**Hand-over: wooden phone docking stand and desk organiser**

The customer sells home and office gifts online. Their buyers empty their pockets onto a desk or bedside table every evening and want one wooden stand that charges the phone and keeps the rest together. They expect to take 2,000 a year.

**What it must hold**
- One phone, upright and charging from the user's own cable. Cased phones are 70 to 85 mm wide, 9 to 15 mm thick, up to 165 mm high and 280 g.
- USB-C plug bodies are 12.5 x 6.5 mm and 18 to 30 mm long, on cables of 3 to 4.5 mm. The cable should leave to either side without a sharp bend.
- One watch on its closed strap, 18 to 24 mm wide and 140 to 200 mm round.
- Two bunches of keys, up to 80 mm long overall, on split rings from 20 mm outside (bore about 17 mm).
- A wallet (115 x 90 mm), folded glasses (150 x 50 mm) and coins, lying flat.

**Limits**
- Screen leaning back 15 to 30 degrees from upright.
- At most 280 mm deep, 220 mm wide and 300 mm high.
- At most 0.9 kg, to stay in the cheap parcel band once packed.
- With a phone in place, it must not tip on a 10 degree slope.
- With the stand held, a hand pushing 50 N forwards or rearwards must break nothing that holds the phone or watch, or that the stand rests on.
- Heated rooms in winter, damp ones in summer, for years. Joints must stay shut.

**Price**
It sells at about 30 euros, so it has to leave the works for 9 euros or less, packing aside.

**Maker**
A small joinery firm with saws, planers, a lathe, CNC routers, drilling jigs, veneer and frame presses, and a spray and oiling room. It buys in timber, sheet material, turned parts, leather, metal fittings and fasteners.

## Design

Left and right are as seen from the front. Distances "back" run from the base's front edge.

## What the brief comes down to

The phone needs a sloping rest, a front stop and room for a plug below it. The hardest load is a 50 N push at the top of the rest, because it acts on a long lever against a short joint. Tipping, parcel weight and seasonal movement come next.

## Where everything goes

**1. The flat things lie behind the phone.** Beside it, the wallet alone would take 90 mm of width, while the deck that a leaning rest needs behind it against tipping would lie empty. So a backboard stands near the front of a long base and leans over the deck behind it. The base is 245 x 190 mm. Behind the backboard's foot, 189 mm of depth remains; glasses and wallet take 140 mm of it, and coins get the rest.

**2. The watch goes round an arm above the phone.** A peg would let a 200 mm strap hang 100 mm down. Clear of a 165 mm phone, that needs a board of about 280 mm and a stand of about 308 mm, 8 mm over the limit. Instead, an 18 mm slot enters the right edge, starting 183 mm up the slope. The arm above it is 44 mm high, and its girth of 2 x (44 + 18) = 124 mm passes through a 140 mm strap. The slot is 65 mm deep, which leaves 26 mm of level arm for a 24 mm strap. The board ends at 245 mm.

**3. The keys hang on two hooks routed into the left edge.** Screw-in metal hooks would add two pieces and a hand operation, which the price doesn't favour. Each hook is a 10 mm slot at 45 degrees. A round recess in the rear face thins its horn to 10 mm. At the seat the horn is 12 x 10 mm with 1.5 mm eased corners, so its diagonal is 14.4 mm and a 17 mm bore goes over it. The hooks are 80 mm apart. With the lean, the upper bunch hangs 80 x sin 21.2° = 29 mm behind the lower.

## Room for the plug

**4. The front stands on pegs.** A base lying flat with a cable groove offers only its own 18 mm of height, while a leaning 30 mm plug reaches down 28 mm. Two 8 x 40 mm pegs, sunk 12 mm, stand out 28 mm. Standing out 18 mm, they would leave a cable only about 11 mm to bend in below a 30 mm plug. At 6 mm thick, they would see 75 MPa from the 50 N push, against 31 MPa at 8 mm. The stand rests on them and on the base's rear lower edge, so it tilts back 8.2 degrees. A backboard leaning 13 degrees from square to the base then puts the screen at 21.2 degrees from upright. At 16 degrees, a 165 x 9 mm phone slid forward to the lip would lean back 31.

**5. The cable hole is 19 mm across.** The plug's diagonal is 14.1 mm. The hole's centre is 27.5 mm back, so it reaches the foot's front edge at 37 mm, close to where a leaning phone has its socket. Its eased rim runs 1 mm under the foot. The centre lies 17 mm right of the middle, which leaves 32 mm between an 85 mm phone and the key slots; on the centre line it would be 15 mm.

**6. A low lip stops the phone.** It is 8 mm thick, 10 mm high and 70 mm long, the width of the narrowest phone, and centred on the cable hole. It crosses the base's grain, so it can't run along the whole front: over 190 mm the base may move 1 to 2 mm a year, and even half of that each way is too much for a rigid seam. The channel behind it is 29 mm wide, enough for a 15 mm phone and a fingertip.

## Wood and grain

**7. Pine, 18 mm planed board.** The stand holds about 1.45 litres of wood. Pine at 0.48 kg/l gives 0.7 kg; oak at 0.7 kg/l gives 1.0 kg and misses the parcel band. Pine also suits the price.

**8. The grain runs front to back in the base and up the slope in the backboard.** Both then swell in width together, and the foot joint isn't strained. At 190 mm wide, the base also comes from a single 200 mm board with no glue-up.

## The push at the top

**9. Four glued dowels carry the joint.** The push rocks the board about the rear edge of its foot: 50 N x 240 mm = 12 Nm. The dowel row is 8 mm ahead of that edge, so the pull is 12,000 / 8 = about 1,500 N. A forward push is milder, because the row is 10.5 mm from the front edge.
- Glue alone sits on end grain, and I don't count it. A groove across the base wouldn't help the glue, since its walls are end grain too.
- Two screws alone would take 750 N each, in end grain.
- Four 6 x 35 mm beech dowels go 17 mm into the backboard. Less the rounded ends, each has 283 mm² of glue: 1,500 / (4 x 283) = 1.3 MPa, against an estimated 3 MPa.

Two 4 x 40 mm screws between the dowels draw the joint shut. Everything stands square to the base, so the base needs no angled drilling. The row is 10.5 mm behind the foot's front edge, which keeps 3 mm of wood over the leaning board's holes.

**10. The watch arm has grain across its root.** With the grain up the slope, this can't be avoided in one piece. At 50 N on the arm's end, where the slot starts to round: 50 x 56 / (44 x 18² / 6) = 1.2 MPa, against an estimated 2 to 3 MPa. The slot's end is a full 9 mm radius to keep the stress there low.

## Making 2,000 a year

No special tooling pays at this number.
- **Base:** routed from both faces of planed board, with all holes cut from below. Blind peg holes leave 6 mm under the deck. The upper front edge is eased except where the lip sits.
- **Backboard:** sawn to length with its bevel, then routed from both faces. Dowel and pilot holes are drilled in a jig, square to the bevel. The tightest inside radius is 5 mm, so stock cutters reach everywhere.
- **Lip:** pine strip of one section, with eased edges, cut to 70 mm.
- **Bought:** two fluted oak pegs 8 x 40, four fluted beech dowels 6 x 35, two countersunk wood screws 4 x 40.
- **Finish:** sanded, then clear oil, with glue faces and holes masked.

## Putting it together

1. Glue the lip onto the square part of the base's front edge, flush with it, and clamp it.
2. With the base flat on the bench, glue the four dowels in, down to the bench.
3. Glue the backboard onto them, leaning away from the lip.
4. Drive the two screws from below until their heads are sunk.
5. Glue the pegs in to the bottom of their holes, which sets their height.
6. Check that the stand doesn't rock and that a plug passes.

## Check against the brief

- **Phone size:** met. Support runs 183 mm up the slope, for phones up to 165 mm; the channel is 29 mm, for up to 15 mm.
- **Plug in the hole:** met. With phones under about 11 mm thick, the phone has to stand up to 1 mm off the board for a square-cornered plug to clear the rim.
- **Cable without a sharp bend:** met. The socket is about 49 mm above the desk. An 18 mm plug leaves 32 mm for the bend, a 30 mm plug 21 mm. There a 4.5 mm cable can turn at a radius of (21 - 2.25) / cos 21.2° = 20 mm, over four times its thickness.
- **Watch:** met; girth 124 mm, level arm 26 mm. A 200 mm strap has 76 mm of slack, so its watch can sag 38 mm below the arm, about level with the top of a 165 mm phone.
- **Keys:** met; horn diagonal 14.4 mm, lower seat about 96 mm above the deck.
- **Wallet, glasses, coins:** met; deck 189 x 190 mm. It slopes 8.2 degrees to the rear, so things need a friction of 0.14 to stay put; on oiled pine I estimate 0.2 or more.
- **Screen angle:** met for 15 to 30 degrees: 21.2 degrees flat on the board, and about 28 with a 165 x 9 mm phone that is off its cable and slid forward to the lip. Phones less than about 132 mm high would pass 30 there. Whether buyers have any is still to be asked of the customer; if so, the lip must move back.
- **Size:** met, about 245 x 190 x 275 mm, within 280 x 220 x 300.
- **Mass:** met, 0.7 kg of at most 0.9.
- **Tipping:** met. With the phone, the centre of mass is 50 mm behind the pegs' contact and 93 mm up, so it tips at about 28 degrees, against the 10 asked.
- **50 N push:** joint 1.3 MPa and watch arm 1.2 MPa, both within the estimates. Neither has much reserve: stress gathers at the slot's end, and the pine under the foot's rear edge gives a little, which shortens the joint's lever. A peg sees 50 x 28 / 45.7 = 31 MPa on its fluted core, about a third of what oak bears. The lip's glue sees little shear, but a push at its end peels it. On the lip's top edge, 50 N puts 50 x 10 / (70 x 6² / 6) = 1.2 MPa on the seam if its whole length shares the load, and more at a pushed end. These peaks aren't in the sums, so it isn't shown yet that nothing breaks: they have to be worked out before release, and all to be tested on samples.
- **Joints through the seasons:** to be tested. The lip crosses the base's grain over only 70 mm, where the base may move 70 / 190 x (1 to 2) = 0.4 to 0.7 mm a year. Gluing at 10 to 12% moisture halves the swing each way, to 0.2 to 0.4 mm. Joiners commonly glue across the grain up to about 75 mm. Too much movement would open the seam's ends, so first samples need a damp and dry cycle.
- **Works price:** not costed, so the limit of 9 euros is still open; timber, bought parts and working time have to be added up before the design is released. Single boards without glue-up, stock dowels and routed hooks serve it.

design.py (build123d, millimetres) builds the pieces and their assembly, and ends with product, the parts list, where each made piece names the folder of its shop programs. Its other words: bodies: what moves as one, the first standing still; joins: how the copies of a body hold; order: each copy with the way it comes from, and how far; carries: the load of its use; yearly: how many are made in a year; spec: the ratings, loads, sizes and flows of such a product.

FILE: design.py
"""Pine phone docking station: base, leaning backboard, front lip and two peg feet."""
from math import asin, atan2, degrees, hypot

from build123d import *


BOARD = 18
EDGE_R = 1.5  # eased edges of both boards

# Base: x runs from the front to the rear, z from the underside
BASE_L, BASE_W = 245, 190
BASE_CORNER_R = 2
CABLE_D = 19  # passes a USB-C plug body, 12.5 x 6.5
CABLE_X, CABLE_Y = 27.5, -17  # to one side, so that the phone stands clear of the keys
CABLE_RIM_R = 1

# Lip: a planed strip, glued on along its length
LIP_T, LIP_H, LIP_R = 8, 10, 1
LIP_L = 70  # no longer than the narrowest phone is wide, as it crosses the base's grain

# Backboard: x runs up the slope from the foot's front edge, the front face is z = 0
BACK_L, BACK_W = 245, 150
BACK_X = 37  # the foot's front edge on the base
LEAN = 13  # degrees from square to the base
TOP_R = 30
WATCH_X, WATCH_W = 192, 18
WATCH_DEPTH = 65  # one strap of 24 lies on the level part of the arm
MOUTH_R = 2  # corners at the mouths of slot, hooks and recesses
HOOK_X = (105, 185)  # two key hooks in the far edge, a bunch's length apart
HOOK_W, HOOK_INSET, HOOK_ANGLE = 10, 12, 45
HORN_T = 10  # each hook's horn passes through a 20 mm split ring, bore 16.8
RECESS_R = 24  # a round recess in the rear face thins the horn

# Stock fluted hardwood dowels, for the feet and the backboard's joint
DOWEL_D, DOWEL_END_R = 6, 2
FLUTES, FLUTE_R, FLUTE_DEPTH = 12, 1.5, 0.1
GLUE_GAP = 0.05

# Peg feet
PEG_D, PEG_L = 8, 40  # long enough for a cable to bend below a 30 mm plug
PEG_X, PEG_Y = 48, 82
PEG_DEPTH = 12

# The backboard's joint: glued dowels and screws in one row, square to the base
ROW_BACK = 10.5  # behind the foot's front edge, so that 3 mm of wood stay round each hole
DOWEL_L, DOWEL_Y = 35, (-60, -20, 20, 60)  # through the base, flush with its underside
DOWEL_DEPTH = 18.5  # in the backboard, with room for glue
SCREW_D, SCREW_L, SCREW_HEAD_D = 4, 40, 8  # countersunk wood screws 4 x 40 draw the joint shut
SCREW_Y, SCREW_SUNK = (-40, 40), 0.5
CLEARANCE_D, PILOT_D, PILOT_DEPTH = 4.5, 2.5, 24

# Worked out from the sizes
PEG_OUT = PEG_L - PEG_DEPTH
BACK_PLACE = Location((BACK_X, 0, BOARD), (0, LEAN - 90, 0))
PEG_SPOTS = [(PEG_X, y) for y in (-PEG_Y, PEG_Y)]
DOWEL_SPOTS = [(BACK_X + ROW_BACK, y) for y in DOWEL_Y]
SCREW_SPOTS = [(BACK_X + ROW_BACK, y) for y in SCREW_Y]
COUNTERSINK_D = SCREW_HEAD_D + 2 * SCREW_SUNK
FOOT = BACK_PLACE.inverse() * Pos(Z=BOARD) * Rot(X=180)  # the base's top as the backboard meets it, z out of the foot
DOWEL_HOLES = [FOOT * Pos(x, y) for x, y in DOWEL_SPOTS]
PILOTS = [FOOT * Pos(x, y) for x, y in SCREW_SPOTS]


def stance():
    """The stand rests on its pegs and on the rounded rear edge of the base."""
    heel = Vector(BASE_L - EDGE_R, 0, EDGE_R)
    run = heel.X - (PEG_X + PEG_D / 2 - DOWEL_END_R)
    rise = heel.Z + PEG_OUT - DOWEL_END_R
    tilt = degrees(atan2(rise, run) + asin((DOWEL_END_R - EDGE_R) / hypot(run, rise)))
    return Pos(heel) * Rot(Y=tilt) * Pos(-heel)


def base_outline():
    with BuildSketch() as outline:
        RectangleRounded(BASE_L, BASE_W, BASE_CORNER_R, align=(Align.MIN, Align.CENTER))
    return outline.sketch


def make_base():
    with BuildPart() as base:
        extrude(base_outline(), BOARD)
        fillet(base.edges().filter_by(Plane.XY), EDGE_R)
        # The front edge stays square where the lip sits
        with BuildSketch(Plane.XY.offset(BOARD)):
            with Locations((0, CABLE_Y)):
                Rectangle(LIP_T, LIP_L, align=(Align.MIN, Align.CENTER))
        extrude(amount=-EDGE_R)
        # Cable hole
        with Locations((CABLE_X, CABLE_Y, BOARD)):
            Hole(CABLE_D / 2)
        fillet(base.edges(Select.LAST).filter_by(GeomType.CIRCLE), CABLE_RIM_R)
        # Peg, dowel and screw holes from below
        with Locations(Rot(X=180)):
            with Locations(*PEG_SPOTS):
                Hole(PEG_D / 2, PEG_DEPTH)
            with Locations(*DOWEL_SPOTS):
                Hole(DOWEL_D / 2)
            with Locations(*SCREW_SPOTS):
                CounterSinkHole(CLEARANCE_D / 2, COUNTERSINK_D / 2, counter_sink_angle=90)
    return base.part


def backboard_outline(rear=False):
    """The front face has the key hooks; the rear face has a recess in the place of each."""
    with BuildSketch() as outline:
        Rectangle(BACK_L, BACK_W, align=(Align.MIN, Align.CENTER))
        fillet(outline.vertices().group_by(Axis.X)[-1], TOP_R)
        # Watch slot
        with Locations((WATCH_X, -BACK_W / 2)):
            SlotOverall(2 * WATCH_DEPTH, WATCH_W, rotation=90, mode=Mode.SUBTRACT)
        # Key hooks
        for x in HOOK_X:
            if rear:
                with Locations((x, BACK_W / 2)):
                    Circle(RECESS_R, mode=Mode.SUBTRACT)
            else:
                with Locations(Location((x, BACK_W / 2 - HOOK_INSET), HOOK_ANGLE)):
                    SlotCenterPoint((2 * HOOK_INSET, 0), (0, 0), HOOK_W, mode=Mode.SUBTRACT)
        sides = outline.vertices().group_by(Axis.Y)
        fillet((sides[0] + sides[-1]).filter_by(lambda v: 1 < v.X < BACK_L - TOP_R - 1), MOUTH_R)
    return outline.sketch


def make_backboard():
    with BuildPart() as backboard:
        # The hooks are as thick as their horns, the rest as the board
        for outline, thickness in ((backboard_outline(), HORN_T), (backboard_outline(rear=True), BOARD)):
            with BuildPart():
                extrude(outline, -thickness)
                fillet(edges().filter_by(Plane.XY).filter_by(lambda e: e.center().X > 1), EDGE_R)
        # Bevelled foot
        split(bisect_by=Plane.YZ.rotated((0, -LEAN, 0)))
        # Dowel and pilot holes, square to the bevel
        with Locations(*DOWEL_HOLES):
            Hole(DOWEL_D / 2, DOWEL_DEPTH)
        with Locations(*PILOTS):
            Hole(PILOT_D / 2, PILOT_DEPTH)
    return backboard.part


def make_lip():
    with BuildPart() as lip:
        with BuildSketch(Plane.XZ):
            RectangleRounded(LIP_T, LIP_H, LIP_R, align=(Align.MIN, Align.MIN))
        extrude(amount=LIP_L / 2, both=True)
    return lip.part


def make_dowel(diameter, length):
    radius = (diameter - GLUE_GAP) / 2
    with BuildPart() as dowel:
        Cylinder(radius, length, align=(Align.CENTER, Align.CENTER, Align.MIN))
        fillet(dowel.edges().filter_by(GeomType.CIRCLE), DOWEL_END_R)
        # The flutes let air and glue out of the hole
        with PolarLocations(radius + FLUTE_R - FLUTE_DEPTH, FLUTES):
            Hole(FLUTE_R)
    return dowel.part


def make_screw():
    # Thread and drive recess are left off
    radius, head = SCREW_D / 2, SCREW_HEAD_D / 2
    with BuildPart() as screw:
        with BuildSketch(Plane.XZ):
            Polygon((0, 0), (0, -SCREW_L), (radius, 1.2 * SCREW_D - SCREW_L), (radius, radius - head), (head, 0), align=None)
        revolve(axis=Axis.Z)
    return screw.part


if __name__ == "__main__":
    desk, peg, dowel, screw = stance(), make_dowel(PEG_D, PEG_L), make_dowel(DOWEL_D, DOWEL_L), make_screw()
    assembly = Compound(children=[
        desk * make_base(),  # Base-1
        desk * BACK_PLACE * make_backboard(),  # Backboard-1
        desk * Pos(0, CABLE_Y, BOARD) * make_lip(),  # Lip-1
        *[desk * Pos(x, y, -PEG_OUT) * peg for x, y in PEG_SPOTS],  # Peg foot
        *[desk * Pos(x, y) * dowel for x, y in DOWEL_SPOTS],  # Backboard dowel
        *[desk * Pos(x, y, SCREW_SUNK) * Rot(X=180) * screw for x, y in SCREW_SPOTS],  # Backboard screw
    ])


def point(place):
    return list((stance() * place).position)


def way(place):
    return list(Plane(stance() * place).z_dir)


UP, DOWN = way(Location()), way(Rot(X=180))
FORWARD, REARWARD = way(Rot(Y=-90)), way(BACK_PLACE * Rot(X=180))
HAND = 50  # newtons
DOWELS = [f"Backboard dowel-{n + 1}" for n in range(len(DOWEL_Y))]
SCREWS = [f"Backboard screw-{n + 1}" for n in range(len(SCREW_Y))]

product = {
    "name": "Pine phone docking station and desk organiser",
    "yearly": 2000,
    "pieces": {
        "Base": {"folder": "base", "material": "pine", "finish": "pine"},
        "Backboard": {"folder": "backboard", "material": "pine", "finish": "pine"},
        "Lip": {"folder": "lip", "material": "pine", "finish": "pine"},
        "Peg foot": {"bought": f"fluted oak dowel {PEG_D} x {PEG_L}", "material": "oak", "finish": "oak"},
        "Backboard dowel": {"bought": f"fluted beech dowel {DOWEL_D} x {DOWEL_L}", "material": "beech", "finish": "beech"},
        "Backboard screw": {"bought": f"WOOD {SCREW_D}x{SCREW_L}"},
    },
    "bodies": {"stand": ["Base-1"]},
    "joins": [
        ["Lip-1", "Base-1", "glue"],
        *[[dowel, board, "glue"] for dowel in DOWELS for board in ("Base-1", "Backboard-1")],
        ["Backboard-1", "Base-1", "glue"],
        ["Peg foot-1", "Base-1", "glue"],
        ["Peg foot-2", "Base-1", "glue"],
    ],
    "order": [
        {"put": ["Base-1"]},
        {"put": ["Lip-1"], "from": UP, "travel": 20},
        {"put": DOWELS, "from": UP, "travel": DOWEL_L},
        {"put": ["Backboard-1"], "from": UP, "travel": 30},
        {"put": SCREWS, "from": DOWN, "travel": SCREW_L + 10},
        {"put": ["Peg foot-1", "Peg foot-2"], "from": DOWN, "travel": PEG_L},
    ],
    "carries": [
        {"on": ["Base-1"], "newtons": 10},  # phone, wallet and loose things
        {"on": ["Backboard-1"], "newtons": 5},  # watches and keys
    ],
    "spec": {
        "size": [BASE_L, BASE_W, None],
        "grams": 700,
        # With the base held, a hand pushes on the backboard's top, the watch arm, the lip's end and a peg
        "loads": [
            {"on": "Backboard-1", "newtons": HAND, "way": REARWARD, "at": point(BACK_PLACE * Pos(X=BACK_L - 5))},
            {"on": "Backboard-1", "newtons": HAND, "way": REARWARD, "at": point(BACK_PLACE * Pos(BACK_L - TOP_R, 10 - BACK_W / 2))},
            {"on": "Lip-1", "newtons": HAND, "way": FORWARD, "at": point(Pos(LIP_T, CABLE_Y + 5 - LIP_L / 2, BOARD + LIP_H / 2))},
            {"on": "Peg foot-1", "newtons": HAND, "way": FORWARD, "at": point(Pos(PEG_X, -PEG_Y, DOWEL_END_R - PEG_OUT))},
        ],
    },
}
